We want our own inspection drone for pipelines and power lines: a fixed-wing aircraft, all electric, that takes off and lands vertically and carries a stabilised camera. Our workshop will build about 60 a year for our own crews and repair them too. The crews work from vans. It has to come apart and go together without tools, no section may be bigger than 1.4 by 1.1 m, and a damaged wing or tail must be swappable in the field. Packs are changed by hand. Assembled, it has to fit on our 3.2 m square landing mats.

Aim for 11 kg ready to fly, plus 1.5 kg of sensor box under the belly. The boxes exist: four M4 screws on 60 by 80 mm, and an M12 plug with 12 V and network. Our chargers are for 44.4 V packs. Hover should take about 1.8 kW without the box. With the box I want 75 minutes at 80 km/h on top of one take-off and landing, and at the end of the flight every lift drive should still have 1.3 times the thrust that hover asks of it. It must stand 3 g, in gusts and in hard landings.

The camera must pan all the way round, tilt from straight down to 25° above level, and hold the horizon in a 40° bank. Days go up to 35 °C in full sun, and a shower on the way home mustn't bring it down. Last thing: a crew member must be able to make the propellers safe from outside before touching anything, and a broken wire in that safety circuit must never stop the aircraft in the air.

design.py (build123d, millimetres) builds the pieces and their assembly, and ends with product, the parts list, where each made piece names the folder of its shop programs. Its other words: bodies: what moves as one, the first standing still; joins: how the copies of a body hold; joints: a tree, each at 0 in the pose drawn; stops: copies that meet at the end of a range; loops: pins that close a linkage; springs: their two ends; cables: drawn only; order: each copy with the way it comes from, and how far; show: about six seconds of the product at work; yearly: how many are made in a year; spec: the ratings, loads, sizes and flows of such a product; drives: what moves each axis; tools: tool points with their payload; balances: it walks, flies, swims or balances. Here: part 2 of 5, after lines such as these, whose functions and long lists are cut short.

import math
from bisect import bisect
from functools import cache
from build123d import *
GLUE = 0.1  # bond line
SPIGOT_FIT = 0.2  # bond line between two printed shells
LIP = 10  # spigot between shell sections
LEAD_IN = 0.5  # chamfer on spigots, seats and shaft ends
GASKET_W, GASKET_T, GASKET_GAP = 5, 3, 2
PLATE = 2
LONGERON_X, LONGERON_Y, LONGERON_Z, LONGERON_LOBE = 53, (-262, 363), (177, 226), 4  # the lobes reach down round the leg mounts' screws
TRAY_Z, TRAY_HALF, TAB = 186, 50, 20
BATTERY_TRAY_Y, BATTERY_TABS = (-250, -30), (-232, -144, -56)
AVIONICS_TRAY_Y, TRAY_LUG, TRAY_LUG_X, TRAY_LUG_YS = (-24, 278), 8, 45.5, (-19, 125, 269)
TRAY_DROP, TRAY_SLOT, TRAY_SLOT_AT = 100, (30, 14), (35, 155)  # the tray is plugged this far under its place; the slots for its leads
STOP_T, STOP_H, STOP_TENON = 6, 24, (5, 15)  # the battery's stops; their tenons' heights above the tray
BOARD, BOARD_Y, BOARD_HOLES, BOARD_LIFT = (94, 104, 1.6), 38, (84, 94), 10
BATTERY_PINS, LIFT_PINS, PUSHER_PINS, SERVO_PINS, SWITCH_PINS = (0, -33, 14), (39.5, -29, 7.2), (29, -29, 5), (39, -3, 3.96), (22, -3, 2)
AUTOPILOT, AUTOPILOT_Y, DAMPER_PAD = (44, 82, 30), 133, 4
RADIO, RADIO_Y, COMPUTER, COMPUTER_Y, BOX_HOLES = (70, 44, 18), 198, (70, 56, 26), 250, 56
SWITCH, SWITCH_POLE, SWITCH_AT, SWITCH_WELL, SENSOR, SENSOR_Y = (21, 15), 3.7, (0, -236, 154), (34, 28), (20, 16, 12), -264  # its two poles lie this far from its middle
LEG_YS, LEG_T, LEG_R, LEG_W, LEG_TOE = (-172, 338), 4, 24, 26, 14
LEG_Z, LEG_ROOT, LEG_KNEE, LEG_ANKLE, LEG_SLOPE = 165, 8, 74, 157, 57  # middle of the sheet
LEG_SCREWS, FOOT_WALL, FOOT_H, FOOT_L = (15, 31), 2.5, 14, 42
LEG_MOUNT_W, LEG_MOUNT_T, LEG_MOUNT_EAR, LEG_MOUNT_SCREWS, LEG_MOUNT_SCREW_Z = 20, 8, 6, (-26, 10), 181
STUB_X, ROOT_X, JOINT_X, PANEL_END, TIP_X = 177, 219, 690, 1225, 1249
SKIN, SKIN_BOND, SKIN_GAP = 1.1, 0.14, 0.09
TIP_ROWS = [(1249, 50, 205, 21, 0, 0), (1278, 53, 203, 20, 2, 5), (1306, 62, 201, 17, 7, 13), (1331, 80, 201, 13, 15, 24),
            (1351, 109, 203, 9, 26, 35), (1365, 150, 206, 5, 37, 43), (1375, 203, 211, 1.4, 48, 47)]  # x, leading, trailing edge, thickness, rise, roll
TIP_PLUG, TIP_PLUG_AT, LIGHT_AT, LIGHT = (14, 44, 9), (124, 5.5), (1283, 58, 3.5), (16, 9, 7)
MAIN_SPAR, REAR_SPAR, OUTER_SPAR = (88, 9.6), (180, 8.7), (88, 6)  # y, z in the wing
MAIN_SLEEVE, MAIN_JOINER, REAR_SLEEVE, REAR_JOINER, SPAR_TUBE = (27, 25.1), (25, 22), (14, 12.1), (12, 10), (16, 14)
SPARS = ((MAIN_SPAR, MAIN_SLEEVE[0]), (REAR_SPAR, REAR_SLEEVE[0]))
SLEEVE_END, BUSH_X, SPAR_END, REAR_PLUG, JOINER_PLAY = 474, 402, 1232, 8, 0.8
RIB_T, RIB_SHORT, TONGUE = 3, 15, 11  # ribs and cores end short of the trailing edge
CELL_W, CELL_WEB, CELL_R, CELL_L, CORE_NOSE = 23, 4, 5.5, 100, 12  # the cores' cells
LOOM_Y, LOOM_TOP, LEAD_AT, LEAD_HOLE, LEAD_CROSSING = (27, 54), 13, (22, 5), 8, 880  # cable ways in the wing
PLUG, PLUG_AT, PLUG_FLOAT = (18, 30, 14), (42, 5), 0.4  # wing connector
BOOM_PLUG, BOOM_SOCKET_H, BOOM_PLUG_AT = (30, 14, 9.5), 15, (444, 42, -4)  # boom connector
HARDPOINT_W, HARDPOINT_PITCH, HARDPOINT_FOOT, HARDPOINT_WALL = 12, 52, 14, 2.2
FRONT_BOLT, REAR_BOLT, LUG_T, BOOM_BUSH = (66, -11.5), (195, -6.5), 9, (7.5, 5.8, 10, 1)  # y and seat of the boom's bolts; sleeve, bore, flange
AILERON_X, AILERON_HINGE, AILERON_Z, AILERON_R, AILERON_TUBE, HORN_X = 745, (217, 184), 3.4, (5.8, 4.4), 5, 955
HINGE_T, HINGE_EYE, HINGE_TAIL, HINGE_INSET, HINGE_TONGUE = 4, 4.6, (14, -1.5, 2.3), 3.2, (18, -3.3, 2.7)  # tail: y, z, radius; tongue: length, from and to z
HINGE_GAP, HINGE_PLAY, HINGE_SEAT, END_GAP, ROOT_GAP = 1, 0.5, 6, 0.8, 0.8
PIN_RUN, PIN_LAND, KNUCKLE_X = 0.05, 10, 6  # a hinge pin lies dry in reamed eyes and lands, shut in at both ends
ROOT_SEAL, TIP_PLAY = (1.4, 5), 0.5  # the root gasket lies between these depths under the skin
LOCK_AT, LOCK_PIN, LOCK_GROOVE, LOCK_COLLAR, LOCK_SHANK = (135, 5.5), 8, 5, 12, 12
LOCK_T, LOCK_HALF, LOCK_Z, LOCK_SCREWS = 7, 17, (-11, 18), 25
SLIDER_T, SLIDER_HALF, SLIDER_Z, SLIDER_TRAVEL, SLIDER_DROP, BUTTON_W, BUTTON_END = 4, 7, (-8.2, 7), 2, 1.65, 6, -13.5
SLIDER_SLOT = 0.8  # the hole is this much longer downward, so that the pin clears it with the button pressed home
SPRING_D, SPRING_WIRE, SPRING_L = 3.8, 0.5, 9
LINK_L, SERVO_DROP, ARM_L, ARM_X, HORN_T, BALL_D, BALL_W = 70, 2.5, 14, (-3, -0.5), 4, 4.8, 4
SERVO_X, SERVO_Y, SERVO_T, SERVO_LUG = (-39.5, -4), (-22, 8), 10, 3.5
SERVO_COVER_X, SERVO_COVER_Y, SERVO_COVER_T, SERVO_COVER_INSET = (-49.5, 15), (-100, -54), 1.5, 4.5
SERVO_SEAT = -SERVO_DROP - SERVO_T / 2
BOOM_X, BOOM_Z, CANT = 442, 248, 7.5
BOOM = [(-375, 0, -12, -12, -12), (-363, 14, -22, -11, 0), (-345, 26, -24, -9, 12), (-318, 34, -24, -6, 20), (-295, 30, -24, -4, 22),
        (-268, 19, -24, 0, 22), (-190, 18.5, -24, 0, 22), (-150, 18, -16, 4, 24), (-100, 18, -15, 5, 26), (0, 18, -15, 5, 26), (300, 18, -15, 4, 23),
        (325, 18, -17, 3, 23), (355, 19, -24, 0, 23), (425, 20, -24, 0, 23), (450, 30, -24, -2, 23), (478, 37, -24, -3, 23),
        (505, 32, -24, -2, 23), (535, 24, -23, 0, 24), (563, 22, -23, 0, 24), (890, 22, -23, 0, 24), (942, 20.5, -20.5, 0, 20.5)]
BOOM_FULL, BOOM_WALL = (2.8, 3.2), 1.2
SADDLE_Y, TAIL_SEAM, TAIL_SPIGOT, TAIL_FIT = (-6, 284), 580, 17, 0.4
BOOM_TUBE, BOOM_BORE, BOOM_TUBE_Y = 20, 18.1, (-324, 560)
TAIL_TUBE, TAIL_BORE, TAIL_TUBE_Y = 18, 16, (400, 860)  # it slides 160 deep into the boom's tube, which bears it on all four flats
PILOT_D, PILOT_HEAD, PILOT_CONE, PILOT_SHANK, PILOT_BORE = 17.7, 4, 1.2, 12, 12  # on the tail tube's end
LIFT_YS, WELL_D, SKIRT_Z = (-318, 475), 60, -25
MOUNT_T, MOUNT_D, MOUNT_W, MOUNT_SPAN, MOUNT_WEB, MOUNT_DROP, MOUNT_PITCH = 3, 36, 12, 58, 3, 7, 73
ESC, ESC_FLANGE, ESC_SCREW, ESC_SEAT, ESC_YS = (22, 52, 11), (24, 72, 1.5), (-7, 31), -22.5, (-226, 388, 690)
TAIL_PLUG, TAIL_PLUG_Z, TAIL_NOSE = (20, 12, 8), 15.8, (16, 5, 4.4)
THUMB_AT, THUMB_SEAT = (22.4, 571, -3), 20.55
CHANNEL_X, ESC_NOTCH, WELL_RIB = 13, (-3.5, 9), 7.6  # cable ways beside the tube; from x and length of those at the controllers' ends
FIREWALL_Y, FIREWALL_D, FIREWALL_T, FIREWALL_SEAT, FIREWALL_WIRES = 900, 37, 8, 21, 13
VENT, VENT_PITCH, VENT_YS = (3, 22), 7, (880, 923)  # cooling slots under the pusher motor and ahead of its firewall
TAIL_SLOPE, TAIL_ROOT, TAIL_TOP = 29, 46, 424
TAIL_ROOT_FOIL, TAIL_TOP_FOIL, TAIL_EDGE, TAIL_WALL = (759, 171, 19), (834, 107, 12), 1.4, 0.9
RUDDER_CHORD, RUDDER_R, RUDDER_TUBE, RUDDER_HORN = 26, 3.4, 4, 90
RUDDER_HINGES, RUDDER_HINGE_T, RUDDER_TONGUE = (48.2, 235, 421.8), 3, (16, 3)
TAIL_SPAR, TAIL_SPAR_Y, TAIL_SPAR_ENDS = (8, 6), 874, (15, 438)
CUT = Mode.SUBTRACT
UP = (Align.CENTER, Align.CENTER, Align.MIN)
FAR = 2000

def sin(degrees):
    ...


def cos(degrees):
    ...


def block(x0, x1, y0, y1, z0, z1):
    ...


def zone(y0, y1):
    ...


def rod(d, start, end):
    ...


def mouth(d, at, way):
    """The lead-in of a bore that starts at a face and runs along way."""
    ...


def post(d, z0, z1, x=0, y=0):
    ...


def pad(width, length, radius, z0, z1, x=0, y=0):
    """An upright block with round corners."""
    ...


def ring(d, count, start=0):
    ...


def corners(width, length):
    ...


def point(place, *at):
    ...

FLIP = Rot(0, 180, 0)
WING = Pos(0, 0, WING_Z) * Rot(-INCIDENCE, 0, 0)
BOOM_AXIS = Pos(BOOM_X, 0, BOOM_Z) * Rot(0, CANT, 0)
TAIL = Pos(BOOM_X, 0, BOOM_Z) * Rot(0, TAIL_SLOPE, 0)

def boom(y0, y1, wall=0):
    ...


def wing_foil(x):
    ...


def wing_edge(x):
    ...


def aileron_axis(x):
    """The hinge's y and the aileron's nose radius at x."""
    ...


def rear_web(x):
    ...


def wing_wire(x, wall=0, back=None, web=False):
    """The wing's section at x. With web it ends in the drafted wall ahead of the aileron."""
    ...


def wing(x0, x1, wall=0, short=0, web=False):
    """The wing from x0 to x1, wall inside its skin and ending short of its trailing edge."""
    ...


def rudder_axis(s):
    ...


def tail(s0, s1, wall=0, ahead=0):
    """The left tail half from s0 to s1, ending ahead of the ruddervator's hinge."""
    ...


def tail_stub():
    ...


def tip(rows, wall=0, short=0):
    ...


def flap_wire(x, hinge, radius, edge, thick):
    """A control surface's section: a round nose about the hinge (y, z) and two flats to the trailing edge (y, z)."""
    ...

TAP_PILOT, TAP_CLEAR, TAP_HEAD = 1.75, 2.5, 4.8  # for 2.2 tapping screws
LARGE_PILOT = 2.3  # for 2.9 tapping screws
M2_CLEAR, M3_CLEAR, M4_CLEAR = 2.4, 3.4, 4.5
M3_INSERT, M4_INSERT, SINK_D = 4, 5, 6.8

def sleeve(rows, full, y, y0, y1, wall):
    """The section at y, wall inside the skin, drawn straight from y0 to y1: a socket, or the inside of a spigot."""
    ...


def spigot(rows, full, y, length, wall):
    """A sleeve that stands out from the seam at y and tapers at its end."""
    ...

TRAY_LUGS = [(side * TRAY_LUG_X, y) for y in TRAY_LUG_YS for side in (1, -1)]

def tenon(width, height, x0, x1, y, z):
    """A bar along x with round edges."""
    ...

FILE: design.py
def make_battery_stop():
    """Tenoned into both longerons. Its ramp, toward +y, guides the pack down to its one place."""
    half = LONGERON_X - PLATE / 2 - GLUE
    with BuildPart() as stop:
        with BuildSketch(Plane.YZ):
            Polygon((-STOP_T / 2, 0), (STOP_T / 2, 0), (STOP_T / 2, STOP_H - 8), (2 - STOP_T / 2, STOP_H), (-STOP_T / 2, STOP_H), align=None)
        extrude(amount=half, both=True)
        add(tenon(STOP_T, STOP_TENON[1] - STOP_TENON[0], -half - PLATE, half + PLATE, 0, sum(STOP_TENON) / 2))
        add(lengthwise(2 * half - 28, 2 * STOP_H, -STOP_T, STOP_T, STOP_H + 7, 8), mode=CUT)
    return stop.part


def make_tray_rail():
    """It lies on the longeron's outside, about its middle lug. The lugs reach through, and the avionics tray is screwed up against them."""
    back, reach = LONGERON_X + PLATE / 2 + GLUE, TRAY_LUG_YS[2] - TRAY_LUG_YS[1]
    with BuildPart() as rail:
        add(tenon(2 * reach + TRAY_LUG + 4, TRAY_LUG + 4, back, back + 1.5, 0, TRAY_LUG / 2))
        add([tenon(TRAY_LUG, TRAY_LUG, TRAY_LUG_X - 4.5, back + 1, y, TRAY_LUG / 2) for y in (-reach, 0, reach)])
        add([post(M3_INSERT, 0, TRAY_LUG, TRAY_LUG_X, y) for y in (-reach, 0, reach)], mode=CUT)
    return rail.part


def tray_outline(y0, y1, tabs):
    """A strip between the longerons, with tabs that pass through them."""
    reach = LONGERON_X + PLATE / 2
    ends = [y0 - 5, *(y + side * (TAB / 2 - GLUE) for y in tabs for side in (-1, 1)), y1 + 5]
    with BuildSketch() as outline:
        with Locations((0, (y0 + y1) / 2)):
            Rectangle(2 * reach, y1 - y0)
        for start, end in zip(ends[::2], ends[1::2]):
            with Locations((-TRAY_HALF - 5, (start + end) / 2), (TRAY_HALF + 5, (start + end) / 2)):
                RectangleRounded(10, end - start, 1.5, mode=CUT)
    return outline.sketch


def make_battery_tray():
    with BuildPart() as tray:
        with BuildSketch() as outline:
            add(tray_outline(*BATTERY_TRAY_Y, BATTERY_TABS))
            with Locations((0, SENSOR_Y + 5)):
                RectangleRounded(SENSOR[0] + 8, SENSOR[1] + 14, 3)
            fillet([v for v in outline.vertices() if abs(v.Y - BATTERY_TRAY_Y[0]) < 0.01 and abs(v.X) < TRAY_HALF - 1], 3)
            with Locations((0, BATTERY_TABS[1])), GridLocations(44, BATTERY_TABS[1] - BATTERY_TABS[0], 2, 2):
                RectangleRounded(32, 60, 8, mode=CUT)  # the front legs' screws are reached through these
        extrude(amount=PLATE)
    return tray.part


BOARD_SCREWS = [(x, BOARD_Y + y) for x, y in corners(*BOARD_HOLES)]
BOX_SCREWS = [(side * BOX_HOLES / 2, y) for y in (RADIO_Y, COMPUTER_Y) for side in (-1, 1)]


def make_avionics_tray():
    with BuildPart() as tray:
        with BuildSketch():
            with Locations((0, sum(AVIONICS_TRAY_Y) / 2)):
                RectangleRounded(2 * TRAY_HALF, AVIONICS_TRAY_Y[1] - AVIONICS_TRAY_Y[0], 3)
            with Locations(*BOARD_SCREWS, *BOX_SCREWS, *TRAY_LUGS):
                Circle(M3_CLEAR / 2, mode=CUT)
            with Locations((0, BOARD_Y)):
                RectangleRounded(66, 76, 8, mode=CUT)
            with Locations((0, RADIO_Y), (0, COMPUTER_Y)):
                RectangleRounded(40, 30, 8, mode=CUT)
            with Locations(TRAY_SLOT_AT, (-TRAY_SLOT_AT[0], TRAY_SLOT_AT[1])):
                SlotOverall(*TRAY_SLOT, rotation=90, mode=CUT)
        extrude(amount=PLATE)
    return tray.part


def make_autopilot_pad():
    with BuildPart() as foam:
        with BuildSketch():
            RectangleRounded(*AUTOPILOT[:2], 4)
            RectangleRounded(AUTOPILOT[0] - 20, AUTOPILOT[1] - 24, 4, mode=CUT)
        extrude(amount=DAMPER_PAD)
    return foam.part


def make_power_board():
    with BuildPart() as board:
        with BuildSketch():
            RectangleRounded(*BOARD[:2], 3)
            with Locations(*corners(*BOARD_HOLES)):
                Circle(1.6, mode=CUT)
            with Locations(BATTERY_PINS[:2]), GridLocations(1, BATTERY_PINS[2], 1, 2):
                Circle(2.2, mode=CUT)  # the battery's leads are soldered in
        extrude(amount=BOARD[2])
    return board.part


LEG_SEAT = LEG_Z + LEG_T / 2
LEG_MOUNT_HALF, LEG_MOUNT_H, LEG_MOUNT_BEVEL, LEG_MOUNT_ROOT = LONGERON_X - PLATE / 2, TRAY_Z - 1 - LEG_SEAT, 4, 2


def leg_mount_outline():
    with BuildSketch() as outline:
        Rectangle(2 * LEG_MOUNT_HALF, LEG_MOUNT_W)
        with Locations((0, sum(LEG_MOUNT_SCREWS) / 2)), GridLocations(2 * LEG_MOUNT_HALF - LEG_MOUNT_EAR - LEG_MOUNT_ROOT, 1, 2, 1):
            Rectangle(LEG_MOUNT_EAR + LEG_MOUNT_ROOT, LEG_MOUNT_SCREWS[1] - LEG_MOUNT_SCREWS[0] + 12)
        fillet([v for v in outline.vertices() if abs(abs(v.Y) - LEG_MOUNT_W / 2) < 0.01 and abs(v.X) < LEG_MOUNT_HALF - 1], 5.5)
    return outline.sketch


def make_leg_mount():
    """The legs bear on z = 0. Its long ears are screwed and bonded to the longerons, and take the drag on the feet."""
    inner = LEG_MOUNT_HALF - LEG_MOUNT_EAR
    with BuildPart() as mount:
        extrude(leg_mount_outline(), amount=LEG_MOUNT_H)
        chamfer(mount.edges().group_by(Axis.Z)[0].filter_by(lambda edge: abs(edge.center().X) > LEG_MOUNT_HALF - 0.01), LEG_MOUNT_BEVEL)
        add(lengthwise(2 * inner, 2 * LEG_MOUNT_H, -50, 50, LEG_MOUNT_T + LEG_MOUNT_H, LEG_MOUNT_ROOT), mode=CUT)
        add([post(M4_CLEAR, -1, LEG_MOUNT_H, side * x) for x in LEG_SCREWS for side in (1, -1)], mode=CUT)
        add([rod(3, (-60, y, LEG_MOUNT_SCREW_Z - LEG_SEAT), (60, y, LEG_MOUNT_SCREW_Z - LEG_SEAT)) for y in LEG_MOUNT_SCREWS], mode=CUT)  # M3
    return mount.part


LEG_SHIN = (LEG_ANKLE - LEG_KNEE) / cos(LEG_SLOPE)
LEG_ANKLE_Z = LEG_Z - LEG_SHIN * sin(LEG_SLOPE)
LEG_TAPER = (16, LEG_SHIN - 9)  # along the shin


def make_leg():
    with BuildPart() as leg:
        with BuildSketch(Plane.XZ):
            with BuildLine():
                FilletPolyline((LEG_ROOT, LEG_Z), (LEG_KNEE, LEG_Z), (LEG_ANKLE, LEG_ANKLE_Z), (LEG_ANKLE, FOOT_WALL), radius=LEG_R + LEG_T / 2)
            trace(line_width=LEG_T)
        extrude(amount=LEG_W / 2, both=True)
        with BuildSketch(Plane(Pos(LEG_KNEE, 0, LEG_Z) * Rot(0, LEG_SLOPE, 0))):
            Polygon((LEG_TAPER[0], LEG_W / 2), (LEG_TAPER[1], LEG_TOE / 2), (250, LEG_TOE / 2), (250, LEG_W), (LEG_TAPER[0], LEG_W), align=None)
            mirror(about=Plane.XZ)
        extrude(amount=50, both=True, mode=CUT)
        with Locations(*[(x, 0, LEG_SEAT) for x in LEG_SCREWS]):
            Hole(2, LEG_T + 1)  # M4
    return leg.part


def make_foot():
    """A short skid with upturned ends, bonded on the leg's toe."""
    half, toe = FOOT_L / 2, LEG_TOE / 2 + FOOT_WALL
    with BuildPart() as foot:
        with BuildSketch(Plane.YZ) as side:
            Polygon((-toe, 0), (toe, 0), (half, 4), (half, 7.5), (toe, 7), (toe, FOOT_H), (-toe, FOOT_H), (-toe, 7), (-half, 7.5), (-half, 4), align=None)
            fillet([v for v in side.vertices() if abs(v.X) < half - 1 and v.Y < FOOT_H - 1], 5)
        extrude(amount=LEG_T / 2 + FOOT_WALL, both=True)
        fillet(foot.edges().filter_by(Axis.X).filter_by(lambda edge: abs(edge.center().Y) > half - 1), 1.5)
        add(block(-LEG_T / 2 - GLUE, LEG_T / 2 + GLUE, -LEG_TOE / 2 - GLUE, LEG_TOE / 2 + GLUE, FOOT_WALL, FOOT_H), mode=CUT)
        chamfer(foot.faces().sort_by(Axis.Z)[-1].inner_wires()[0].edges(), LEAD_IN)
    return foot.part


# ---------------------------------------------------------------- wing, in its own frame: the chord lies on z = 0

AILERON_SWEEP = math.degrees(math.atan2(AILERON_HINGE[1] - AILERON_HINGE[0], PANEL_END - JOINT_X))
AILERON = Pos(HORN_X, aileron_axis(HORN_X)[0], AILERON_Z) * Rot(0, 0, AILERON_SWEEP)
HARDPOINT_XS = (BOOM_X - HARDPOINT_PITCH / 2, BOOM_X + HARDPOINT_PITCH / 2)
INNER_PANEL, OUTER_PANEL = (ROOT_X + 2 * GLUE, JOINT_X - GLUE), (JOINT_X + GLUE, PANEL_END - 2 * GLUE)
UNDER_SKIN = SKIN + SKIN_BOND
SERVO_MIDDLE = (sum(SERVO_COVER_X) / 2, sum(SERVO_COVER_Y) / 2)
SERVO_COVER_SIZE = (SERVO_COVER_X[1] - SERVO_COVER_X[0], SERVO_COVER_Y[1] - SERVO_COVER_Y[0])
SERVO_COVER_SCREWS = [(SERVO_MIDDLE[0] + x, SERVO_MIDDLE[1] + y) for x, y in corners(*(size - 2 * SERVO_COVER_INSET for size in SERVO_COVER_SIZE))]
SERVO_LUGS = [(sum(SERVO_X) / 2, y - LINK_L) for y in (SERVO_Y[0] - SERVO_LUG, SERVO_Y[1] + SERVO_LUG)]
SERVO_FRAME_TOP = SERVO_SEAT + 6
LIGHT_PLACE = Pos(*LIGHT_AT) * Rot(0, -6, 14)
BOOM_JOINT = Pos(BOOM_PLUG_AT)
INNER_HINGE, OUTER_HINGE = (Pos(x, aileron_axis(x)[0], AILERON_Z) * Rot(0, 0, AILERON_SWEEP) for x in (AILERON_X + HINGE_INSET, PANEL_END - HINGE_INSET))
MIDDLE_HINGE = AILERON * Pos(KNUCKLE_X, 0, 0)


def on_hinge(x):
    return (x, aileron_axis(x)[0], AILERON_Z)


def spanwise(d, at, x0, x1):
    return rod(d, (x0, *at), (x1, *at))


def lead_way(x):
    """Where the servo's and the light's leads pass, behind the leading edge."""
    return (wing_foil(x)[0] + LEAD_AT[0], LEAD_AT[1])


def servo_outline(more, z0, z1):
    return pad(*(size + 2 * more for size in SERVO_COVER_SIZE), 4 + more, z0, z1, *SERVO_MIDDLE)


def servo_bay():
    """What is cut from a servo's frame: the cover's recess, room for the servo and pilot holes."""
    return [servo_outline(0.3, SERVO_SEAT - 10, SERVO_SEAT), pad(SERVO_COVER_SIZE[0] - 17, SERVO_COVER_SIZE[1] - 2, 2, SERVO_SEAT - 1, SERVO_FRAME_TOP + 1, SERVO_MIDDLE[0], SERVO_MIDDLE[1]),
            *(post(TAP_PILOT, SERVO_SEAT - 1, SERVO_FRAME_TOP + 1, x, y) for x, y in SERVO_COVER_SCREWS)]


def saddle_windows():
    """Openings in the lower skin for the hardpoints' feet and the boom's plug."""
    feet = [pad(HARDPOINT_W + 2, length, 2.5, -30, 0, x, y) for x in HARDPOINT_XS for y, length in ((FRONT_BOLT[0] + 7, 32), (REAR_BOLT[0] - 3, 24))]
    return feet + [BOOM_JOINT * pad(BOOM_PLUG[0] + 2, BOOM_PLUG[1] + 2, 3, -30, 0)]


def servo_window():
    return [AILERON * servo_outline(0.4, -30, -4)]


def hinge_notches():
    """Where the hinges' tongues pass through the upper skin's rear wall; the outer one is open to the skin's end."""
    return [place * pad(HINGE_T + 0.6 + more, 2 * (aileron_axis(place.position.X)[1] + HINGE_GAP + 3), 1.6, -10, 20, more / 2)
            for place, more in ((INNER_HINGE, 0), (MIDDLE_HINGE, 0), (OUTER_HINGE, 3))]


def skin(panel, side, windows=()):
    web = panel == OUTER_PANEL
    with BuildPart() as shell:
        add(wing(*panel, web=web))
        add(block(0, FAR, -FAR, FAR, side * SKIN_GAP, -side * 50), mode=CUT)
        add(wing(panel[0] - 1, panel[1] + 1, SKIN, 1.2, web), mode=CUT)
        if windows:
            add(windows, mode=CUT)
    return shell.part


@cache
def make_inner_upper_skin_left():
    return skin(INNER_PANEL, 1)


@cache
def make_inner_lower_skin_left():
    return skin(INNER_PANEL, -1, saddle_windows())


@cache
def make_outer_upper_skin_left():
    return skin(OUTER_PANEL, 1, hinge_notches())


@cache
def make_outer_lower_skin_left():
    return skin(OUTER_PANEL, -1, servo_window())


# The cores are rigid PVC foam, routed into a lattice that leaves no stretch of skin wider than a cell unsupported. They lap the skins' seam at the
# leading edge, and their lengths space the ribs. The shop has one grade of foam
ROOT_CORE = (ROOT_X + TONGUE + GLUE, HARDPOINT_XS[0] - HARDPOINT_W / 2 - GLUE)

MIDDLE_CORE, OUTER_CORE = (SLEEVE_END + RIB_T + GLUE, JOINT_X - TONGUE - GLUE), (JOINT_X + TONGUE + GLUE, PANEL_END - TONGUE - GLUE)
SERVO_POCKET_TOP = 4


def core_back(x):
    return rear_web(x) - UNDER_SKIN - 1 if x > JOINT_X else wing_edge(x) - RIB_SHORT


def core_blank(span):
    return Solid.make_loft([wing_wire(x, UNDER_SKIN, core_back(x) + 1) for x in span], ruled=True)


def core_grooves(span):
    """What is routed from below, each as its two ends, its width and the height of its floor."""
    x0, x1 = span[0] - 6, span[1] + 6
    tubes = SPARS if span == ROOT_CORE else [(OUTER_SPAR, SPAR_TUBE[0])]
    grooves = [((x0, y), (x1, y), d + 2 * GLUE, z + d / 2 + GLUE) for (y, z), d in tubes]
    if span == ROOT_CORE:
        return grooves + [((x0, sum(LOOM_Y) / 2), (x1, sum(LOOM_Y) / 2), LOOM_Y[1] - LOOM_Y[0], LOOM_TOP)]
    grooves.append(((x0, lead_way(x0)[0]), (x1, lead_way(x1)[0]), LEAD_HOLE, LEAD_AT[1] + 2.5))
    if span == OUTER_CORE:
        flat = lambda place, *at: tuple(point(place, *at, 0))[:2]
        turn = (LEAD_CROSSING + 8, SERVO_LEAD_Y)
        grooves += [((LEAD_CROSSING - 8, lead_way(LEAD_CROSSING)[0]), turn, LEAD_HOLE, LEAD_AT[1] + 1.5), (turn, (turn[0] + 24, turn[1]), LEAD_HOLE, LEAD_AT[1] + 1.5)]
        grooves += [(flat(place, 0, -reach), flat(place, 0, 0), HINGE_T + 2 * GLUE, AILERON_Z + HINGE_TONGUE[2] + GLUE) for place, reach in ((INNER_HINGE, HINGE_TONGUE[0] + 0.5), (MIDDLE_HINGE, 60))]
    return grooves


def core_cells(span):
    """The outlines of the cells, in rows between the grooves. Round the servo the core stays whole."""
    nose, back = lambda x: wing_foil(x)[0] + CORE_NOSE, lambda x: core_back(x) - (CELL_WEB + 1 if span == OUTER_CORE else 3 * CELL_WEB)
    beside = lambda at, d, side: lambda x: at[0] + side * (d / 2 + CELL_WEB)
    main, rear = SPARS if span == ROOT_CORE else [(OUTER_SPAR, SPAR_TUBE[0])] * 2
    bays = [(nose, beside(*main, -1)), (beside(*rear, 1), back)]
    if span == ROOT_CORE:
        bays = [(lambda x: LOOM_Y[1] + CELL_WEB, beside(*main, -1)), (beside(*main, 1), beside(*rear, -1)), bays[1]]
    stretches = [span] if span != OUTER_CORE else [(span[0], AILERON_X), (AILERON_X + 2 * HINGE_INSET, LEAD_CROSSING - 14), (HORN_X + 24, span[1])]
    with BuildSketch() as cells:
        for start, end in stretches:
            count = math.ceil((end - start) / CELL_L)
            step = (end - start - CELL_WEB) / count
            for x0, x1 in ((start + CELL_WEB + k * step, start + (k + 1) * step) for k in range(count)):
                for front, aft in bays:
                    rows = math.ceil((aft(x0) - front(x0) + CELL_WEB) / (CELL_W + CELL_WEB))
                    rows -= (aft(x1) - front(x1) + CELL_WEB) / rows < CELL_WEB + 2 * CELL_R + 0.5
                    edge = lambda x, n: front(x) + n * (aft(x) - front(x) + CELL_WEB) / rows
                    for n in range(rows):
                        Polygon((x0, edge(x0, n)), (x1, edge(x1, n)), (x1, edge(x1, n + 1) - CELL_WEB), (x0, edge(x0, n + 1) - CELL_WEB), align=None)
        fillet(cells.vertices(), CELL_R)
    return cells.sketch


def servo_pocket():
    return AILERON * servo_outline(3.3, -30, SERVO_POCKET_TOP)


SERVO_LEAD_Y = round(point(AILERON, SERVO_X[0], -LINK_L - 14, 0).Y)


def core(span):
    with BuildPart() as part:
        add(core_blank(span))
        with BuildSketch():
            Polygon(*[(x, core_back(x)) for x in span], (span[1], FAR), (span[0], FAR), align=None)
            add(core_cells(span))
        extrude(amount=50, both=True, mode=CUT)
        for start, end, width, top in core_grooves(span):
            with BuildSketch(Plane.XY.offset(top)):
                SlotArc(Edge.make_line(start, end), width)
            extrude(amount=-50, mode=CUT)
        if span == OUTER_CORE:
            add(servo_pocket(), mode=CUT)
    return part.part


@cache
def make_root_core_left():
    return core(ROOT_CORE)


@cache
def make_middle_core_left():
    return core(MIDDLE_CORE)


@cache
def make_outer_core_left():
    return core(OUTER_CORE)


def root_seal(play=0):
    """The root gasket's outline on the root rib's face."""
    face = STUB_X + ROOT_GAP
    outer, inner = (Face(wing_wire(face, depth, wing_edge(face) - short)) for depth, short in ((ROOT_SEAL[0] - play, 24 - play), (ROOT_SEAL[1] + play, 70 + play)))
    return (outer - inner).face()


def make_root_gasket():
    """It lies flat, like a rib. It also holds the wing out against its lock, without play."""
    with BuildPart() as seal:
        extrude(Plane.YZ.offset(STUB_X + ROOT_GAP).to_local_coords(root_seal()), amount=GASKET_T / 2, both=True)
    return seal.part


@cache
def make_root_rib_left():
    """The box that closes the wing's root and carries its sleeves, plug and lock pin."""
    face, end = STUB_X + ROOT_GAP, ROOT_X + TONGUE
    plug = Pos(face, *PLUG_AT) * Rot(0, 90, 0)
    with BuildPart() as part:
        add([wing(face, ROOT_X), wing(ROOT_X, end, UNDER_SKIN, RIB_SHORT)])
        with BuildPart(mode=Mode.PRIVATE) as room:
            add([wing(face + 2.5, ROOT_X - 2, 1.2, 22), wing(ROOT_X - 2, end + 1, UNDER_SKIN + 1.1, 32)])
            for at, d in SPARS:
                add([spanwise(d + 3, at, face, ROOT_X - 8), block(face, ROOT_X - 8, at[0] - 1, at[0] + 1, -50, 50)], mode=CUT)
            add([spanwise(15, LOCK_AT, face, face + LOCK_SHANK + 3), plug * pad(PLUG[2] + 6, PLUG[1] + 6, 4, 0, 12)], mode=CUT)
        add(room.part, mode=CUT)
        add([spanwise(d + 2 * SPIGOT_FIT, at, STUB_X, end) for at, d in SPARS], mode=CUT)
        add([mouth(d + 2 * SPIGOT_FIT, (ROOT_X - 8, *at), (-1, 0, 0)) for at, d in SPARS] + [mouth(LOCK_PIN + 0.2, (face + 2, *LOCK_AT), (1, 0, 0))], mode=CUT)
        add([spanwise(LOCK_COLLAR + 0.3, LOCK_AT, STUB_X, face + 2), spanwise(LOCK_PIN + 0.2, LOCK_AT, STUB_X, face + LOCK_SHANK), spanwise(M4_CLEAR, LOCK_AT, STUB_X, ROOT_X - 10)], mode=CUT)
        add([plug * pad(PLUG[2] + 0.2, PLUG[1] + 0.2, 3, -1, 13), plug * pad(PLUG[2] + 4.2, PLUG[1] + 4.2, 4, -1, 1.5)], mode=CUT)
        extrude(root_seal(0.2), amount=GASKET_GAP - ROOT_GAP, dir=(1, 0, 0), mode=CUT)
    return part.part


@cache
def make_joint_rib_left():
    """Both panels' skins meet on it; it runs out into the fixed trailing edge, where the aileron's pin ends."""
    x0, x1 = JOINT_X - TONGUE, JOINT_X + TONGUE
    with BuildPart() as part:
        add(wing(x0, x1, UNDER_SKIN, 6))
        add(block(JOINT_X - GLUE, x1 + 1, rear_web(x1) - UNDER_SKIN - 0.6, rear_web(JOINT_X) + 1.5, -50, 50), mode=CUT)
        add(wing(JOINT_X + GLUE, AILERON_X) - AILERON * block(-FAR, FAR, -FAR, -AILERON_R[0] - HINGE_GAP / 2, -50, 50))
        with BuildPart(mode=Mode.PRIVATE) as room:
            add([wing(x0 - 1, JOINT_X - 1, UNDER_SKIN + 1.1, 46), wing(JOINT_X + 1, x1 + 1, UNDER_SKIN + 1.1, 46)])
            add(spanwise(SPAR_TUBE[0] + 3, OUTER_SPAR, JOINT_X - 6, JOINT_X + 6), mode=CUT)
        add(room.part, mode=CUT)
        add([spanwise(SPAR_TUBE[0] + 2 * GLUE, OUTER_SPAR, x0, x1), spanwise(LEAD_HOLE, lead_way(JOINT_X), x0, x1), spanwise(14, (130, 8), x0, x1), spanwise(12, (160, 8), x0, x1)], mode=CUT)
        add(rod(AILERON_TUBE + HINGE_PLAY, on_hinge(AILERON_X - HINGE_SEAT - 0.5), on_hinge(AILERON_X + 2)), mode=CUT)
        add(mouth(SPAR_TUBE[0] + 2 * GLUE, (JOINT_X - 6, *OUTER_SPAR), (1, 0, 0)), mode=CUT)
    return part.part


TIP_SCREW = (TIP_X - TIP_PLUG[0] / 2, TIP_PLUG_AT[0], -2.4)


def tip_plug(play):
    plug = pad(TIP_PLUG[2] + play, TIP_PLUG[1] + play, 3, -TIP_PLUG[0] - play, 0.5)
    return Pos(TIP_X, *TIP_PLUG_AT) * Rot(0, 90, 0) * plug.chamfer(LEAD_IN, None, plug.edges().group_by(Axis.Z)[0])


@cache
def make_tip_rib_left():
    """It closes the wing and takes the outer hinge and the tip's plug. With the tip off, the aileron's pin comes out through it."""
    x0 = PANEL_END - TONGUE
    with BuildPart() as part:
        add([wing(PANEL_END, TIP_X), wing(x0, PANEL_END, UNDER_SKIN, web=True)])
        add(wing(x0 - 1, SPAR_END, UNDER_SKIN + 1.1, 48) - block(x0 - 2, TIP_X, OUTER_SPAR[0] - 10, OUTER_SPAR[0] + 10, -20, 30), mode=CUT)
        add([spanwise(SPAR_TUBE[0] + 2 * GLUE, OUTER_SPAR, x0 - 1, SPAR_END), spanwise(LEAD_HOLE - 2, lead_way(PANEL_END), x0, TIP_X + 1), tip_plug(TIP_PLAY)], mode=CUT)
        add(rod(AILERON_TUBE + HINGE_PLAY, on_hinge(PANEL_END - 2), on_hinge(TIP_X + 2)), mode=CUT)
        add([mouth(SPAR_TUBE[0] + 2 * GLUE, (x0, *OUTER_SPAR), (1, 0, 0)),
             OUTER_HINGE * block(-HINGE_T / 2 - GLUE, HINGE_T / 2 + GLUE, -HINGE_TONGUE[0] - GLUE, 0, -20, HINGE_TONGUE[2] + GLUE)], mode=CUT)
        with Locations(Pos(*TIP_SCREW[:2], TIP_SCREW[2] - 5) * FLIP):
            CounterBoreHole(1.6, 3, 5, 10)
    return part.part


@cache
def make_tip_left():
    way = lead_way(PANEL_END)
    with BuildPart() as part:
        add([tip(TIP_ROWS), tip_plug(0)])
        with BuildPart(mode=Mode.PRIVATE) as room:
            add(tip(TIP_ROWS[:4], 1.4, 24))
            add([block(TIP_X - 1, TIP_X + 2.5, 0, 300, -50, 50), LIGHT_PLACE * Rot(90, 0, 0) * pad(LIGHT[0] + 4, 30, 2, -LIGHT[1] / 2 - 2, 10)], mode=CUT)
        add(room.part, mode=CUT)
        add([spanwise(LEAD_HOLE - 2, way, TIP_X - 1, TIP_X + 5), spanwise(5, (TIP_PLUG_AT[0] + 12, TIP_PLUG_AT[1]), TIP_X - 20, TIP_X + 5), post(LARGE_PILOT, 0, 9, *TIP_SCREW[:2])], mode=CUT)
        add([LIGHT_PLACE * Rot(90, 0, 0) * pad(LIGHT[0] + 0.2, LIGHT[2] + 0.2, 3, -LIGHT[1] / 2, 10), LIGHT_PLACE * rod(4, (0, 0, 0), (0, 9, 0))], mode=CUT)
    return part.part


@cache
def make_spar_bush_left():
    """A rib that stops on the ends of both sleeves and plugs them. The main plug is slit, and steps its sleeve down to the outer spar, which lies lower."""
    plug_d = MAIN_SLEEVE[1] - 2 * SPIGOT_FIT
    with BuildPart() as bush:
        add(wing(SLEEVE_END, SLEEVE_END + RIB_T, UNDER_SKIN, RIB_SHORT))
        add([spanwise(plug_d, MAIN_SPAR, BUSH_X + 3, SLEEVE_END), spanwise(plug_d - 1, MAIN_SPAR, BUSH_X, SLEEVE_END)])  # the step leads in, and takes up the glue's bead
        add(spanwise(REAR_SLEEVE[1] - 2 * SPIGOT_FIT, REAR_SPAR, SLEEVE_END - REAR_PLUG, SLEEVE_END))
        chamfer(bush.edges().filter_by(GeomType.CIRCLE).filter_by_position(Axis.X, SLEEVE_END - REAR_PLUG - 0.1, SLEEVE_END - REAR_PLUG + 0.1), LEAD_IN)
        add([spanwise(SPAR_TUBE[0] + 2 * SPIGOT_FIT, OUTER_SPAR, BUSH_X + 3, FAR), block(BUSH_X + 3, SLEEVE_END, OUTER_SPAR[0] - 5, OUTER_SPAR[0] + 5, -20, OUTER_SPAR[1]),
             mouth(SPAR_TUBE[0] + 2 * SPIGOT_FIT, (SLEEVE_END + RIB_T, *OUTER_SPAR), (-1, 0, 0))], mode=CUT)
        add([spanwise(d, at, SLEEVE_END - 1, FAR) for d, at in ((LEAD_HOLE, lead_way(SLEEVE_END)), (20, (58, 8)), (22, (120, 9.5)), (20, (150, 9.5)), (10, (205, 7)))], mode=CUT)
    return bush.part


def make_hardpoint():
    """A rib that is bored for both sleeves, with a tapped foot for the boom at each end. It lies flat, with the wing's y and z as its x and y."""
    (front, front_seat), (rear, rear_seat), half = FRONT_BOLT, REAR_BOLT, HARDPOINT_FOOT / 2
    main, aft = ([(at[0] + (d / 2 + HARDPOINT_WALL) * cos(a), at[1] + (d / 2 + HARDPOINT_WALL) * sin(a)) for a in angles]
                 for (at, d), angles in zip(SPARS, ((140, 110, 86, -82), (86, 66, 48, -100))))
    with BuildPart() as part:
        with BuildSketch() as outline:
            with BuildLine():
                Polyline(main[0], (front - half, front_seat + 14), (front - half, front_seat), (front + half, front_seat), main[3], (rear - half - 6, aft[3][1]),
                         (rear - half, rear_seat), (rear + half, rear_seat), (rear + half, rear_seat + 12), aft[2])
                ThreePointArc(*aft[2::-1])
                Line(aft[0], main[2])
                ThreePointArc(*main[2::-1])
            make_face()
            fillet(outline.vertices().sort_by_distance((rear - half - 6, aft[3][1], 0))[0], 5.5)
            for at, d in SPARS:
                with Locations(at):
                    Circle(d / 2 + GLUE / 2, mode=CUT)
            add(hardpoint_window(), mode=CUT)
        extrude(amount=HARDPOINT_W / 2, both=True)
        add([mouth(d + GLUE, (*at, face * HARDPOINT_W / 2), (0, 0, -face)) for at, d in SPARS for face in (1, -1)], mode=CUT)
        add([rod(5, (y, seat, 0), (y, 40, 0)) for y, seat in (FRONT_BOLT, REAR_BOLT)], mode=CUT)  # M5
    return part.part


def hardpoint_window():
    with BuildSketch() as window:
        Polygon((105, -2.2), (169.5, 1.8), (169.5, 16), (105, 21.3), align=None)
        fillet(window.vertices(), 5.5)
    return window.sketch


@cache
def make_boom_rib_left():
    """It spaces the two hardpoints, backs the skins between them and holds the boom's socket."""
    x0, x1 = HARDPOINT_XS[0] + HARDPOINT_W / 2, HARDPOINT_XS[1] - HARDPOINT_W / 2
    width, length, _ = BOOM_PLUG
    with BuildPart() as part:
        add(wing(x0, x1, UNDER_SKIN, RIB_SHORT))
        with BuildPart(mode=Mode.PRIVATE) as room:
            add(wing(x0 - 1, x1 + 1, UNDER_SKIN + 1, 2 * RIB_SHORT))
            add([spanwise(d + 2.8, at, x0 - 2, x1 + 2) for at, d in SPARS], mode=CUT)
            add([block(x0 - 2, x1 + 2, y - 0.5, y + 0.5, -50, 50) for y in (MAIN_SPAR[0], (MAIN_SPAR[0] + REAR_SPAR[0]) / 2, REAR_SPAR[0])], mode=CUT)
            add(BOOM_JOINT * pad(width + 3.6, length + 3.6, 4, -20, BOOM_SOCKET_H + 1.7), mode=CUT)
        add(room.part, mode=CUT)
        add([cutter for at, d in SPARS for cutter in (spanwise(d + 2 * SPIGOT_FIT, at, x0, x1), mouth(d + 2 * SPIGOT_FIT, (x0, *at), (1, 0, 0)))], mode=CUT)
        add([BOOM_JOINT * cutter for cutter in (pad(width + 2 * GLUE, length + 2 * GLUE, 2, -1, BOOM_SOCKET_H + 0.2), pad(width + 1.2, length + 1.2, 2.5, -20, 0.2),
                                                block(-width, 0, 0.5 - length / 2, length / 2 - 0.5, 2, BOOM_SOCKET_H + 0.2))], mode=CUT)
    return part.part


def horn():
    """A control horn about its hinge, with the ball link's hole."""
    with BuildPart() as part:
        with BuildSketch(Plane.YZ.offset(ARM_X[1])):
            Polygon((-1, 0), (-1, -ARM_L / 2), (-3, -ARM_L), (2.6, -ARM_L - 1.5), (13, -1), align=None)
            with Locations((0, -ARM_L)):
                Circle(3.2)
                Circle(M2_CLEAR / 2 - 0.1, mode=CUT)
        extrude(amount=-HORN_T)
    return part.part


def pin_way(d, first, last):
    """Between the lands at two hinges the pin lies in a groove that is open to the nose, about the first hinge."""
    length = (last.position - first.position).length
    x0, x1 = HINGE_T / 2 + END_GAP + PIN_LAND, length - HINGE_T / 2 - END_GAP - PIN_LAND
    return [first * cutter for cutter in (crosswise(d + HINGE_PLAY, x0, x1), block(x0, x1, -10, 0, -d / 2 - HINGE_PLAY / 2, d / 2 + HINGE_PLAY / 2),
                                          mouth(d, (x0, 0, 0), (-1, 0, 0)), mouth(d, (length - HINGE_T / 2 - END_GAP, 0, 0), (-1, 0, 0)))]


def aileron_hollow(x, shares=(0.2, 0.7), less=0):
    (hinge, radius), edge = aileron_axis(x), wing_edge(x)
    spots_ = [(hinge + (edge - hinge) * s, AILERON_Z * (1 - s), (radius - 0.9) * (1 - s) - 0.1 - less) for s in shares]
    return Face(Wire.make_polygon([(x, y, z + side * half) for side, order in ((1, spots_), (-1, spots_[::-1])) for y, z, half in order]))


def aileron(x0, x1, hollow, hinges, more=()):
    half, tail_end = HINGE_T / 2 + END_GAP, HINGE_TAIL[0] + HINGE_TAIL[2] + HINGE_GAP
    with BuildPart() as part:
        loft([Face(flap_wire(x, on_hinge(x)[1:], aileron_axis(x)[1], (wing_edge(x), 0), 1.8)) for x in (x0, x1)], ruled=True)
        loft([aileron_hollow(x) for x in hollow], ruled=True, mode=CUT)
        if more:
            add(more)
        add([rod(AILERON_TUBE + PIN_RUN, on_hinge(x0 - 2), on_hinge(x1 + 2)), *pin_way(AILERON_TUBE, *hinges)], mode=CUT)
        add([INNER_HINGE * block(-10, half, -10, tail_end, -10, 10), OUTER_HINGE * block(-half, 10, -10, tail_end, -10, 10),
             MIDDLE_HINGE * block(-half, half, -10, HINGE_EYE + HINGE_GAP, -10, 10)], mode=CUT)
    return part.part


AILERON_SEAM = HORN_X + KNUCKLE_X


@cache
def make_inner_aileron_left():  # printed in two lengths
    """Its tongue is bonded into the outer length before the aileron is hung."""
    tongue = Solid.make_loft([aileron_hollow(x, (0.22, 0.68), GLUE).outer_wire() for x in (AILERON_SEAM - 1, AILERON_SEAM + 12)], ruled=True)
    return aileron(AILERON_X + END_GAP, AILERON_SEAM, (AILERON_X - 1, HORN_X - 6), (INNER_HINGE, MIDDLE_HINGE), [AILERON * horn(), tongue])


@cache
def make_outer_aileron_left():
    return aileron(AILERON_SEAM, PANEL_END - END_GAP, (AILERON_SEAM - 1, PANEL_END + 1), (MIDDLE_HINGE, OUTER_HINGE))


def make_aileron_hinge():
    """It lies flat, like a rib, about the pin; its tongue is bonded into the wing."""
    length, low, high = HINGE_TONGUE
    with BuildPart() as hinge:
        with BuildSketch():
            Circle(HINGE_EYE)
            with Locations(HINGE_TAIL[:2]):
                Circle(HINGE_TAIL[2])
            add(taper((0, 0), HINGE_EYE, HINGE_TAIL[:2], HINGE_TAIL[2]))
            with Locations((-length / 2, (low + high) / 2)):
                RectangleRounded(length, high - low, 1)
            Circle((AILERON_TUBE + PIN_RUN) / 2, mode=CUT)
        extrude(amount=HINGE_T / 2, both=True)
    return hinge.part


def taper(a, ra, b, rb):
    """The face between the common tangents of two circles."""
    a, b = Vector(a), Vector(b)
    way, spread = math.degrees(math.atan2(b.Y - a.Y, b.X - a.X)), math.degrees(math.acos((ra - rb) / (b - a).length))
    left, right = (Vector(cos(way + side * spread), sin(way + side * spread)) for side in (1, -1))
    return Face(Wire.make_polygon([a + right * ra, b + right * rb, b + left * rb, a + left * ra]))


@cache
def make_servo_frame_left():
    """Its arm reaches aft to the aileron's middle hinge, beside the horn."""
    inside_wing, x0, x1 = AILERON.inverse() * wing(HORN_X - 60, HORN_X + 30, UNDER_SKIN, web=True), KNUCKLE_X - HINGE_T / 2, KNUCKLE_X + HINGE_T / 2
    with BuildPart() as frame:
        add(inside_wing)
        add(servo_outline(3, -30, SERVO_FRAME_TOP) + block(x0, x1, SERVO_COVER_Y[1], -9, -30, HINGE_TONGUE[2]), mode=Mode.INTERSECT)
        add([servo_outline(0, SERVO_SEAT, SERVO_FRAME_TOP), block(x0, x1, -12, 0, *HINGE_TONGUE[1:]), crosswise(2 * HINGE_EYE, x0, x1)])
        add(servo_bay() + [crosswise(AILERON_TUBE + PIN_RUN, x0, x1)], mode=CUT)
    return frame.part


@cache
def make_servo_cover_left():
    with BuildPart() as cover:
        add(servo_outline(0, SERVO_SEAT - SERVO_COVER_T, SERVO_SEAT))
        add([post(5.6, SERVO_SEAT, -SERVO_DROP - 1, x, y) for x, y in SERVO_LUGS])
        add([post(TAP_PILOT, -20, 0, x, y) for x, y in SERVO_LUGS] + [post(TAP_CLEAR, -20, 0, x, y) for x, y in SERVO_COVER_SCREWS], mode=CUT)
        add(pad(4.5, 18, 1.5, -20, 0, -1.75, -LINK_L), mode=CUT)
    return cover.part


# ---------------------------------------------------------------- wing lock: the pieces lie flat, y up in the aircraft and z outboard

LOCK_BORE = LOCK_PIN + 0.5  # the joiners locate the wing; the pin only holds it on


def lock_pocket():
    """Room for the slider, its spring and its button."""
    with BuildSketch() as pocket:
        with Locations((0, (sum(SLIDER_Z) + SLIDER_TRAVEL) / 2)):
            RectangleRounded(2 * SLIDER_HALF + 0.5, SLIDER_Z[1] - SLIDER_Z[0] + SLIDER_TRAVEL, 1.6)
        with Locations((0, SLIDER_Z[1] + SPRING_L - 6)):
            RectangleRounded(SPRING_D + 2.6, 12, 1.6)
        with Locations((0, LOCK_Z[0])):
            RectangleRounded(BUTTON_W + 0.6, 14, 1.6)
    return pocket.sketch


def make_lock_housing():
    with BuildPart() as housing:
        with BuildSketch(Plane.XY.offset(-LOCK_T)):
            with Locations((0, sum(LOCK_Z) / 2)):
                RectangleRounded(2 * LOCK_HALF, LOCK_Z[1] - LOCK_Z[0], 3)
        extrude(amount=LOCK_T)
        extrude(Pos(0, 0, -LOCK_T) * lock_pocket(), amount=SLIDER_T + 0.2, mode=CUT)
        CounterSinkHole(LOCK_BORE / 2, LOCK_BORE / 2 + LEAD_IN, counter_sink_angle=90)
        with Locations(*ring(LOCK_SCREWS, 2)):
            CounterSinkHole(M3_CLEAR / 2, SINK_D / 2, counter_sink_angle=90)
    return housing.part


def make_lock_slider():
    """The upper edge of its hole stands in the pin's groove; its stem is the button."""
    with BuildPart() as slider:
        with BuildSketch(Plane.XY.offset(0.1 - LOCK_T)):
            with Locations((0, sum(SLIDER_Z) / 2)):
                RectangleRounded(2 * SLIDER_HALF, SLIDER_Z[1] - SLIDER_Z[0], 2)
            with Locations((0, BUTTON_END / 2)):
                RectangleRounded(BUTTON_W, -BUTTON_END, 2)
            with Locations((0, -SLIDER_DROP - SLIDER_SLOT / 2)):
                SlotCenterToCenter(SLIDER_SLOT, LOCK_PIN + 0.6, rotation=90, mode=CUT)
        extrude(amount=SLIDER_T)
    return slider.part


def make_lock_spring():
    with BuildPart() as spring:
        Cylinder(SPRING_D / 2, SPRING_L, align=UP)
        Hole(SPRING_D / 2 - SPRING_WIRE)
    return spring.part


LOCK_GROOVE_Z, LOCK_NOSE, LOCK_TIP, LOCK_THREAD = (SLIDER_T - LOCK_T + ROOT_GAP + 0.3, 0.05 - LOCK_T), (-9, -14), 3.5, 10


def make_lock_pin():
    r, (near, far) = LOCK_PIN / 2, LOCK_GROOVE_Z
    back = ROOT_GAP + LOCK_SHANK
    with BuildPart() as pin:
        with BuildSketch(Plane.XZ):
            Polygon((0, LOCK_NOSE[1]), (LOCK_TIP / 2, LOCK_NOSE[1]), (r, LOCK_NOSE[0]), (r, far), (LOCK_GROOVE / 2, far), (LOCK_GROOVE / 2, near), (r, near), (r, ROOT_GAP),
                    (LOCK_COLLAR / 2, ROOT_GAP), (LOCK_COLLAR / 2, ROOT_GAP + 2), (r, ROOT_GAP + 2), (r, back - 0.5), (r - 0.5, back),
                    (2, back), (2, back - LOCK_THREAD + 2), (1.65, back - LOCK_THREAD + 2), (1.65, back - LOCK_THREAD), (0, back - LOCK_THREAD - 1), align=None)  # M4
        revolve(axis=Axis.Z)
    return pin.part


# ---------------------------------------------------------------- booms, about their axis

WING_ON_BOOM, TAIL_ON_BOOM = BOOM_AXIS.inverse() * WING, BOOM_AXIS.inverse() * TAIL
TUBE_FLOOR = -BOOM_TUBE / 2
SEAT_HALF = BOOM_TUBE / 2 + 1.2
ESC_FLOOR, ESC_HALF = ESC_SEAT + 6, ESC[0] / 2 + 0.2
ESC_SCREWS = [(end * ESC_SCREW[0], end * ESC_SCREW[1]) for end in (1, -1)]
FIREWALL_SCREWS = (45, 135)


def boom_sleeve(y, y0, y1, walls, gap=0):
    return sleeve(BOOM, BOOM_FULL, y, y0, y1, walls * BOOM_WALL + gap)


def boom_spigot(y, length, gap=SPIGOT_FIT):
    return spigot(BOOM, BOOM_FULL, y, length, BOOM_WALL + gap)


def lengthwise(width, height, y0, y1, z=0, radius=1):
    return Rot(-90, 0, 0) * pad(width, height, radius, y0, y1, 0, -z)


def tube_seat(y):
    return block(-SEAT_HALF, SEAT_HALF, y - 4, y + 4, -40, 40)


def tube_way(y0, y1):
    return lengthwise(BOOM_TUBE + 2 * GLUE, BOOM_TUBE + 2 * GLUE, y0, y1)


def well_walls(y):
    reach = MOUNT_PITCH / 2 + 8
    return [post(WELL_D + 2.6, SKIRT_Z - 5, TUBE_FLOOR + 1.3, 0, y), pad(2 * WELL_RIB, 2 * reach, 7.5, -40, 0, 0, y), block(-SEAT_HALF, SEAT_HALF, y - 20, y + 20, TUBE_FLOOR, SEAT_HALF)]


def well(y, esc):
    """The lift motor's well and the slot for its mount. Its leads are laid in with their plug on, through a slit that runs to the controller's pocket."""
    ear, way = TUBE_FLOOR - MOUNT_DROP, math.copysign(1, esc - y)
    return [post(WELL_D, -40, TUBE_FLOOR, 0, y), pad(MOUNT_W + 0.6, MOUNT_SPAN + 2 * MOUNT_WEB + 0.6, 0.3, -40, TUBE_FLOOR, 0, y),
            pad(MOUNT_W + 0.6, MOUNT_PITCH + MOUNT_W + 0.6, MOUNT_W / 2, -40, ear, 0, y),
            *(post(M4_INSERT, ear - 1, ear + 8, 0, y + side * MOUNT_PITCH / 2) for side in (-1, 1)),
            block(-way * WELL_RIB, -way * 14.6, y + way * 22, y + way * 33, -19, -10.6), block(-way * WELL_RIB, -way * ESC_HALF, y + way * 22, esc, -40, -10.6)]


def esc_walls(y, hand=1):
    bosses = [post(6, ESC_SEAT, ESC_SEAT + 10, hand * x, y + step) for x, step in ESC_SCREWS]
    return block(-ESC_FLANGE[0] / 2 - 1.2, ESC_FLANGE[0] / 2 + 1.2, y - ESC_FLANGE[1] / 2 - 1.2, y + ESC_FLANGE[1] / 2 + 1.2, -40, ESC_FLOOR) + bosses


def esc_land(y):
    return pad(*ESC_FLANGE[:2], 3, ESC_SEAT, ESC_FLOOR - 1, 0, y)


def esc_bay(y, hand=1):
    """The controller's pocket. Its plugs lie in notches beside the screws, which its flange covers; their leads run on through the end walls."""
    notch = lambda end, length, floor: block(end * hand * ESC_NOTCH[0], end * hand * ESC_HALF, y, y + end * (ESC[1] / 2 + length), floor, ESC_FLOOR + 1)
    return [pad(ESC_FLANGE[0] + 0.4, ESC_FLANGE[1] + 0.4, 3.2, -40, ESC_SEAT, 0, y), pad(2 * ESC_HALF, ESC[1] + 0.4, 1, -40, ESC_FLOOR + 1, 0, y),
            *(notch(end, length, floor) for end in (-1, 1) for length, floor in ((ESC_NOTCH[1], -40), (ESC_NOTCH[1] + 3, ESC_SEAT + 2))),
            *(post(TAP_PILOT, -40, ESC_SEAT + 9, hand * x, y + step) for x, step in ESC_SCREWS)]


def make_front_pod():
    nose, seam, motor, esc = BOOM[0][0], SADDLE_Y[0], LIFT_YS[0], ESC_YS[0]
    with BuildPart() as pod:
        add([boom(nose, seam), boom_spigot(seam, LIP)])
        add([post(WELL_D + 2.6, SKIRT_Z, TUBE_FLOOR, 0, motor), esc_land(esc)])
        with BuildPart(mode=Mode.PRIVATE) as room:
            add([boom(nose, seam - 3, BOOM_WALL), boom_sleeve(seam, seam - 3, seam + LIP + 1, 2, SPIGOT_FIT)])
            add(well_walls(motor) + [esc_walls(esc), tube_seat(-140), tube_seat(seam - 12)], mode=CUT)
        add(room.part, mode=CUT)
        add(well(motor, esc) + esc_bay(esc) + [tube_way(BOOM_TUBE_Y[0], seam + LIP + 1)], mode=CUT)
    return pod.part


def under_wing(gap):
    """The wing above the boom, gap larger, and all that lies over it."""
    x0, x1 = BOOM_X - 40, BOOM_X + 40
    return [WING_ON_BOOM * wing(x0, x1, -gap), WING_ON_BOOM * block(x0, x1, wing_foil(BOOM_X)[0] + 1 - 2 * gap, wing_edge(x0) + gap, 0.5 - 2 * gap, 60)]

@cache
def make_saddle_left():
    y0, y1 = SADDLE_Y
    bolts, plug, (width, length, high) = (FRONT_BOLT, REAR_BOLT), WING_ON_BOOM * BOOM_JOINT, BOOM_PLUG
    with BuildPart() as saddle:
        add(boom(y0, y1))
        add(under_wing(0.3), mode=CUT)
        add([WING_ON_BOOM * pad(HARDPOINT_PITCH + 14, 18, 6, seat - LUG_T, seat, BOOM_X, y) for y, seat in bolts])  # lugs
        with BuildPart(mode=Mode.PRIVATE) as room:
            add(boom(y0 - 1, y1 + 1, BOOM_WALL))
            add(under_wing(0.3 + BOOM_WALL) + [zone(y - 8, y + 8) for y, _ in bolts], mode=CUT)
            add(plug * pad(50, length + 4, 1, -high - 3, 10), mode=CUT)
        add(room.part, mode=CUT)
        add(tube_way(y0, y1), mode=CUT)
        add([Pos(x, 0, 0) * lengthwise(4, 13, y - 9, y + 9, 4, 1.5) for y, _ in bolts for x in (-CHANNEL_X - 0.1, CHANNEL_X + 0.1)], mode=CUT)
        add([plug * pad(width + 2 * GLUE, length + 2 * GLUE, 2, -high, 10), *(pad(4.4, length - 1, 1.5, 2, 16, x, plug.position.Y) for x in (-CHANNEL_X, CHANNEL_X))], mode=CUT)
        add([WING_ON_BOOM * post(BOOM_BUSH[0] + 2 * GLUE, seat - LUG_T - 1, seat + 1, x, y) for x in HARDPOINT_XS for y, seat in bolts], mode=CUT)
    return saddle.part


def thumb_way(d, x0, x1):
    return [rod(d, (side * x0, *THUMB_AT[1:]), (side * x1, *THUMB_AT[1:])) for side in (1, -1)]


def tail_plug_way(y0, y1):
    return lengthwise(TAIL_PLUG[0] + 0.2, TAIL_PLUG[2] + 0.2, y0, y1, TAIL_PLUG_Z, 2)


TAIL_STOP = TAIL_SEAM - TAIL_SPIGOT


def make_rear_pod():
    seam, motor, esc, web = SADDLE_Y[1], LIFT_YS[1], ESC_YS[1], TAIL_STOP - TAIL_PLUG[1] + 2
    with BuildPart() as pod:
        add([boom(seam, TAIL_SEAM), boom_spigot(seam, -LIP)])
        add([post(WELL_D + 2.6, SKIRT_Z, TUBE_FLOOR, 0, motor), esc_land(esc), *thumb_way(9, 10, THUMB_AT[0])])
        with BuildPart(mode=Mode.PRIVATE) as room:
            add([boom_sleeve(seam, seam - LIP - 1, seam + 3, 2, SPIGOT_FIT), boom(seam + 3, web, BOOM_WALL)])
            add(well_walls(motor) + [esc_walls(esc), tube_seat(seam + 12)], mode=CUT)
        add([room.part, boom_sleeve(TAIL_SEAM, TAIL_STOP - 0.3, TAIL_SEAM + 1, 1)], mode=CUT)
        add(well(motor, esc) + esc_bay(esc) + [tube_way(seam - LIP - 1, BOOM_TUBE_Y[1])], mode=CUT)
        add([lengthwise(TAIL_TUBE + 1, TAIL_TUBE + 1, web, TAIL_SEAM), tail_plug_way(web - 1, TAIL_SEAM), *thumb_way(M3_CLEAR, 10, 30)], mode=CUT)
    return pod.part


PILOT_SHANK_D = TAIL_BORE - 2 * GLUE


def make_tail_pilot():
    """Its cone finds the boom's tube and guards the tail tube's end. It bears nothing in flight."""
    r, shank = PILOT_D / 2, PILOT_SHANK_D / 2
    with BuildPart() as pilot:
        with BuildSketch(Plane.XZ):
            Polygon((PILOT_BORE / 2, -PILOT_HEAD), (r - PILOT_CONE, -PILOT_HEAD), (r, PILOT_CONE - PILOT_HEAD), (r, 0), (shank, 0), (shank, PILOT_SHANK - LEAD_IN),
                    (shank - LEAD_IN, PILOT_SHANK), (PILOT_BORE / 2, PILOT_SHANK), align=None)
        revolve(axis=Axis.Z)
    return pilot.part


# ---------------------------------------------------------------- tail, in its own frame: x runs down the slope to the boom's axis

RUDDER_SWEEP = -math.degrees(math.atan2(rudder_axis(TAIL_TOP) - rudder_axis(TAIL_ROOT), TAIL_TOP - TAIL_ROOT))
RUDDER = Pos(-RUDDER_HORN, rudder_axis(RUDDER_HORN), 0) * Rot(0, 0, RUDDER_SWEEP)
TAIL_TONGUE = 8
RUDDER_HINGE_PLACES = [Pos(-s, rudder_axis(s), 0) * Rot(0, 0, RUDDER_SWEEP) for s in RUDDER_HINGES]


def on_rudder(s):
    return (-s, rudder_axis(s), 0)


def tail_spar_way(s0, s1, more=2 * GLUE):
    return rod(TAIL_SPAR[0] + more, (-s0, TAIL_SPAR_Y, 0), (-s1, TAIL_SPAR_Y, 0))


def rudder_seat(s0, s1):
    return rod(RUDDER_TUBE + HINGE_PLAY, on_rudder(s0), on_rudder(s1))


def tail_boom(hand):
    """The left one; with hand -1 the controller's pocket lies as the right one's mirror image needs it."""
    end, esc, wall = BOOM[-1][0], ESC_YS[2], Pos(0, FIREWALL_Y, 0) * Rot(-90, 0, 0)
    with BuildPart() as part:
        add([boom(TAIL_SEAM, end), boom_spigot(TAIL_SEAM, -TAIL_SPIGOT, TAIL_FIT), esc_land(esc), *thumb_way(8, 12, THUMB_SEAT)])
        add(TAIL_ON_BOOM * tail_stub())
        add(TAIL_ON_BOOM * tail(TAIL_ROOT, TAIL_ROOT + TAIL_TONGUE, TAIL_WALL + GLUE, 42))
        with BuildPart(mode=Mode.PRIVATE) as room:
            add(boom(TAIL_SEAM + 2, FIREWALL_Y - 5, BOOM_WALL))
            add(TAIL_ON_BOOM * tail(12, TAIL_ROOT + TAIL_TONGUE + 1, TAIL_WALL + 1.2, 43.5))
            add([esc_walls(esc, hand), tube_seat(TAIL_TUBE_Y[1] - 14), TAIL_ON_BOOM * tail_spar_way(TAIL_SPAR_ENDS[0] - 1.5, 30, 4)], mode=CUT)
        add(room.part, mode=CUT)
        add(esc_bay(esc, hand) + [lengthwise(TAIL_TUBE + 2 * GLUE, TAIL_TUBE + 2 * GLUE, TAIL_STOP - 1, TAIL_TUBE_Y[1]), tail_plug_way(TAIL_STOP - 1, TAIL_SEAM + 3)], mode=CUT)
        add(thumb_way(M3_INSERT, THUMB_SEAT - 7, 30) + [pad(*VENT, 1.4, -40, -14, k * VENT_PITCH, y) for k in (-1, 0, 1) for y in VENT_YS], mode=CUT)
        add([wall * post(FIREWALL_D + 0.3, 0, 50), wall * post(FIREWALL_D - 4, -6, 1)], mode=CUT)
        for angle in FIREWALL_SCREWS:
            radial = wall * Pos(0, 0, FIREWALL_T / 2) * Rot(0, 0, angle) * Rot(0, 90, 0)
            add([radial * post(M3_CLEAR, 10, 30), radial * post(6.4, FIREWALL_SEAT, 30)], mode=CUT)
        add([TAIL_ON_BOOM * tail_spar_way(TAIL_SPAR_ENDS[0], TAIL_ROOT + 1), TAIL_ON_BOOM * rudder_seat(-30, TAIL_ROOT + 1)], mode=CUT)  # the pin goes in from below; the firewall shuts it in
    return part.part


def make_tail_boom_left():
    return tail_boom(1)
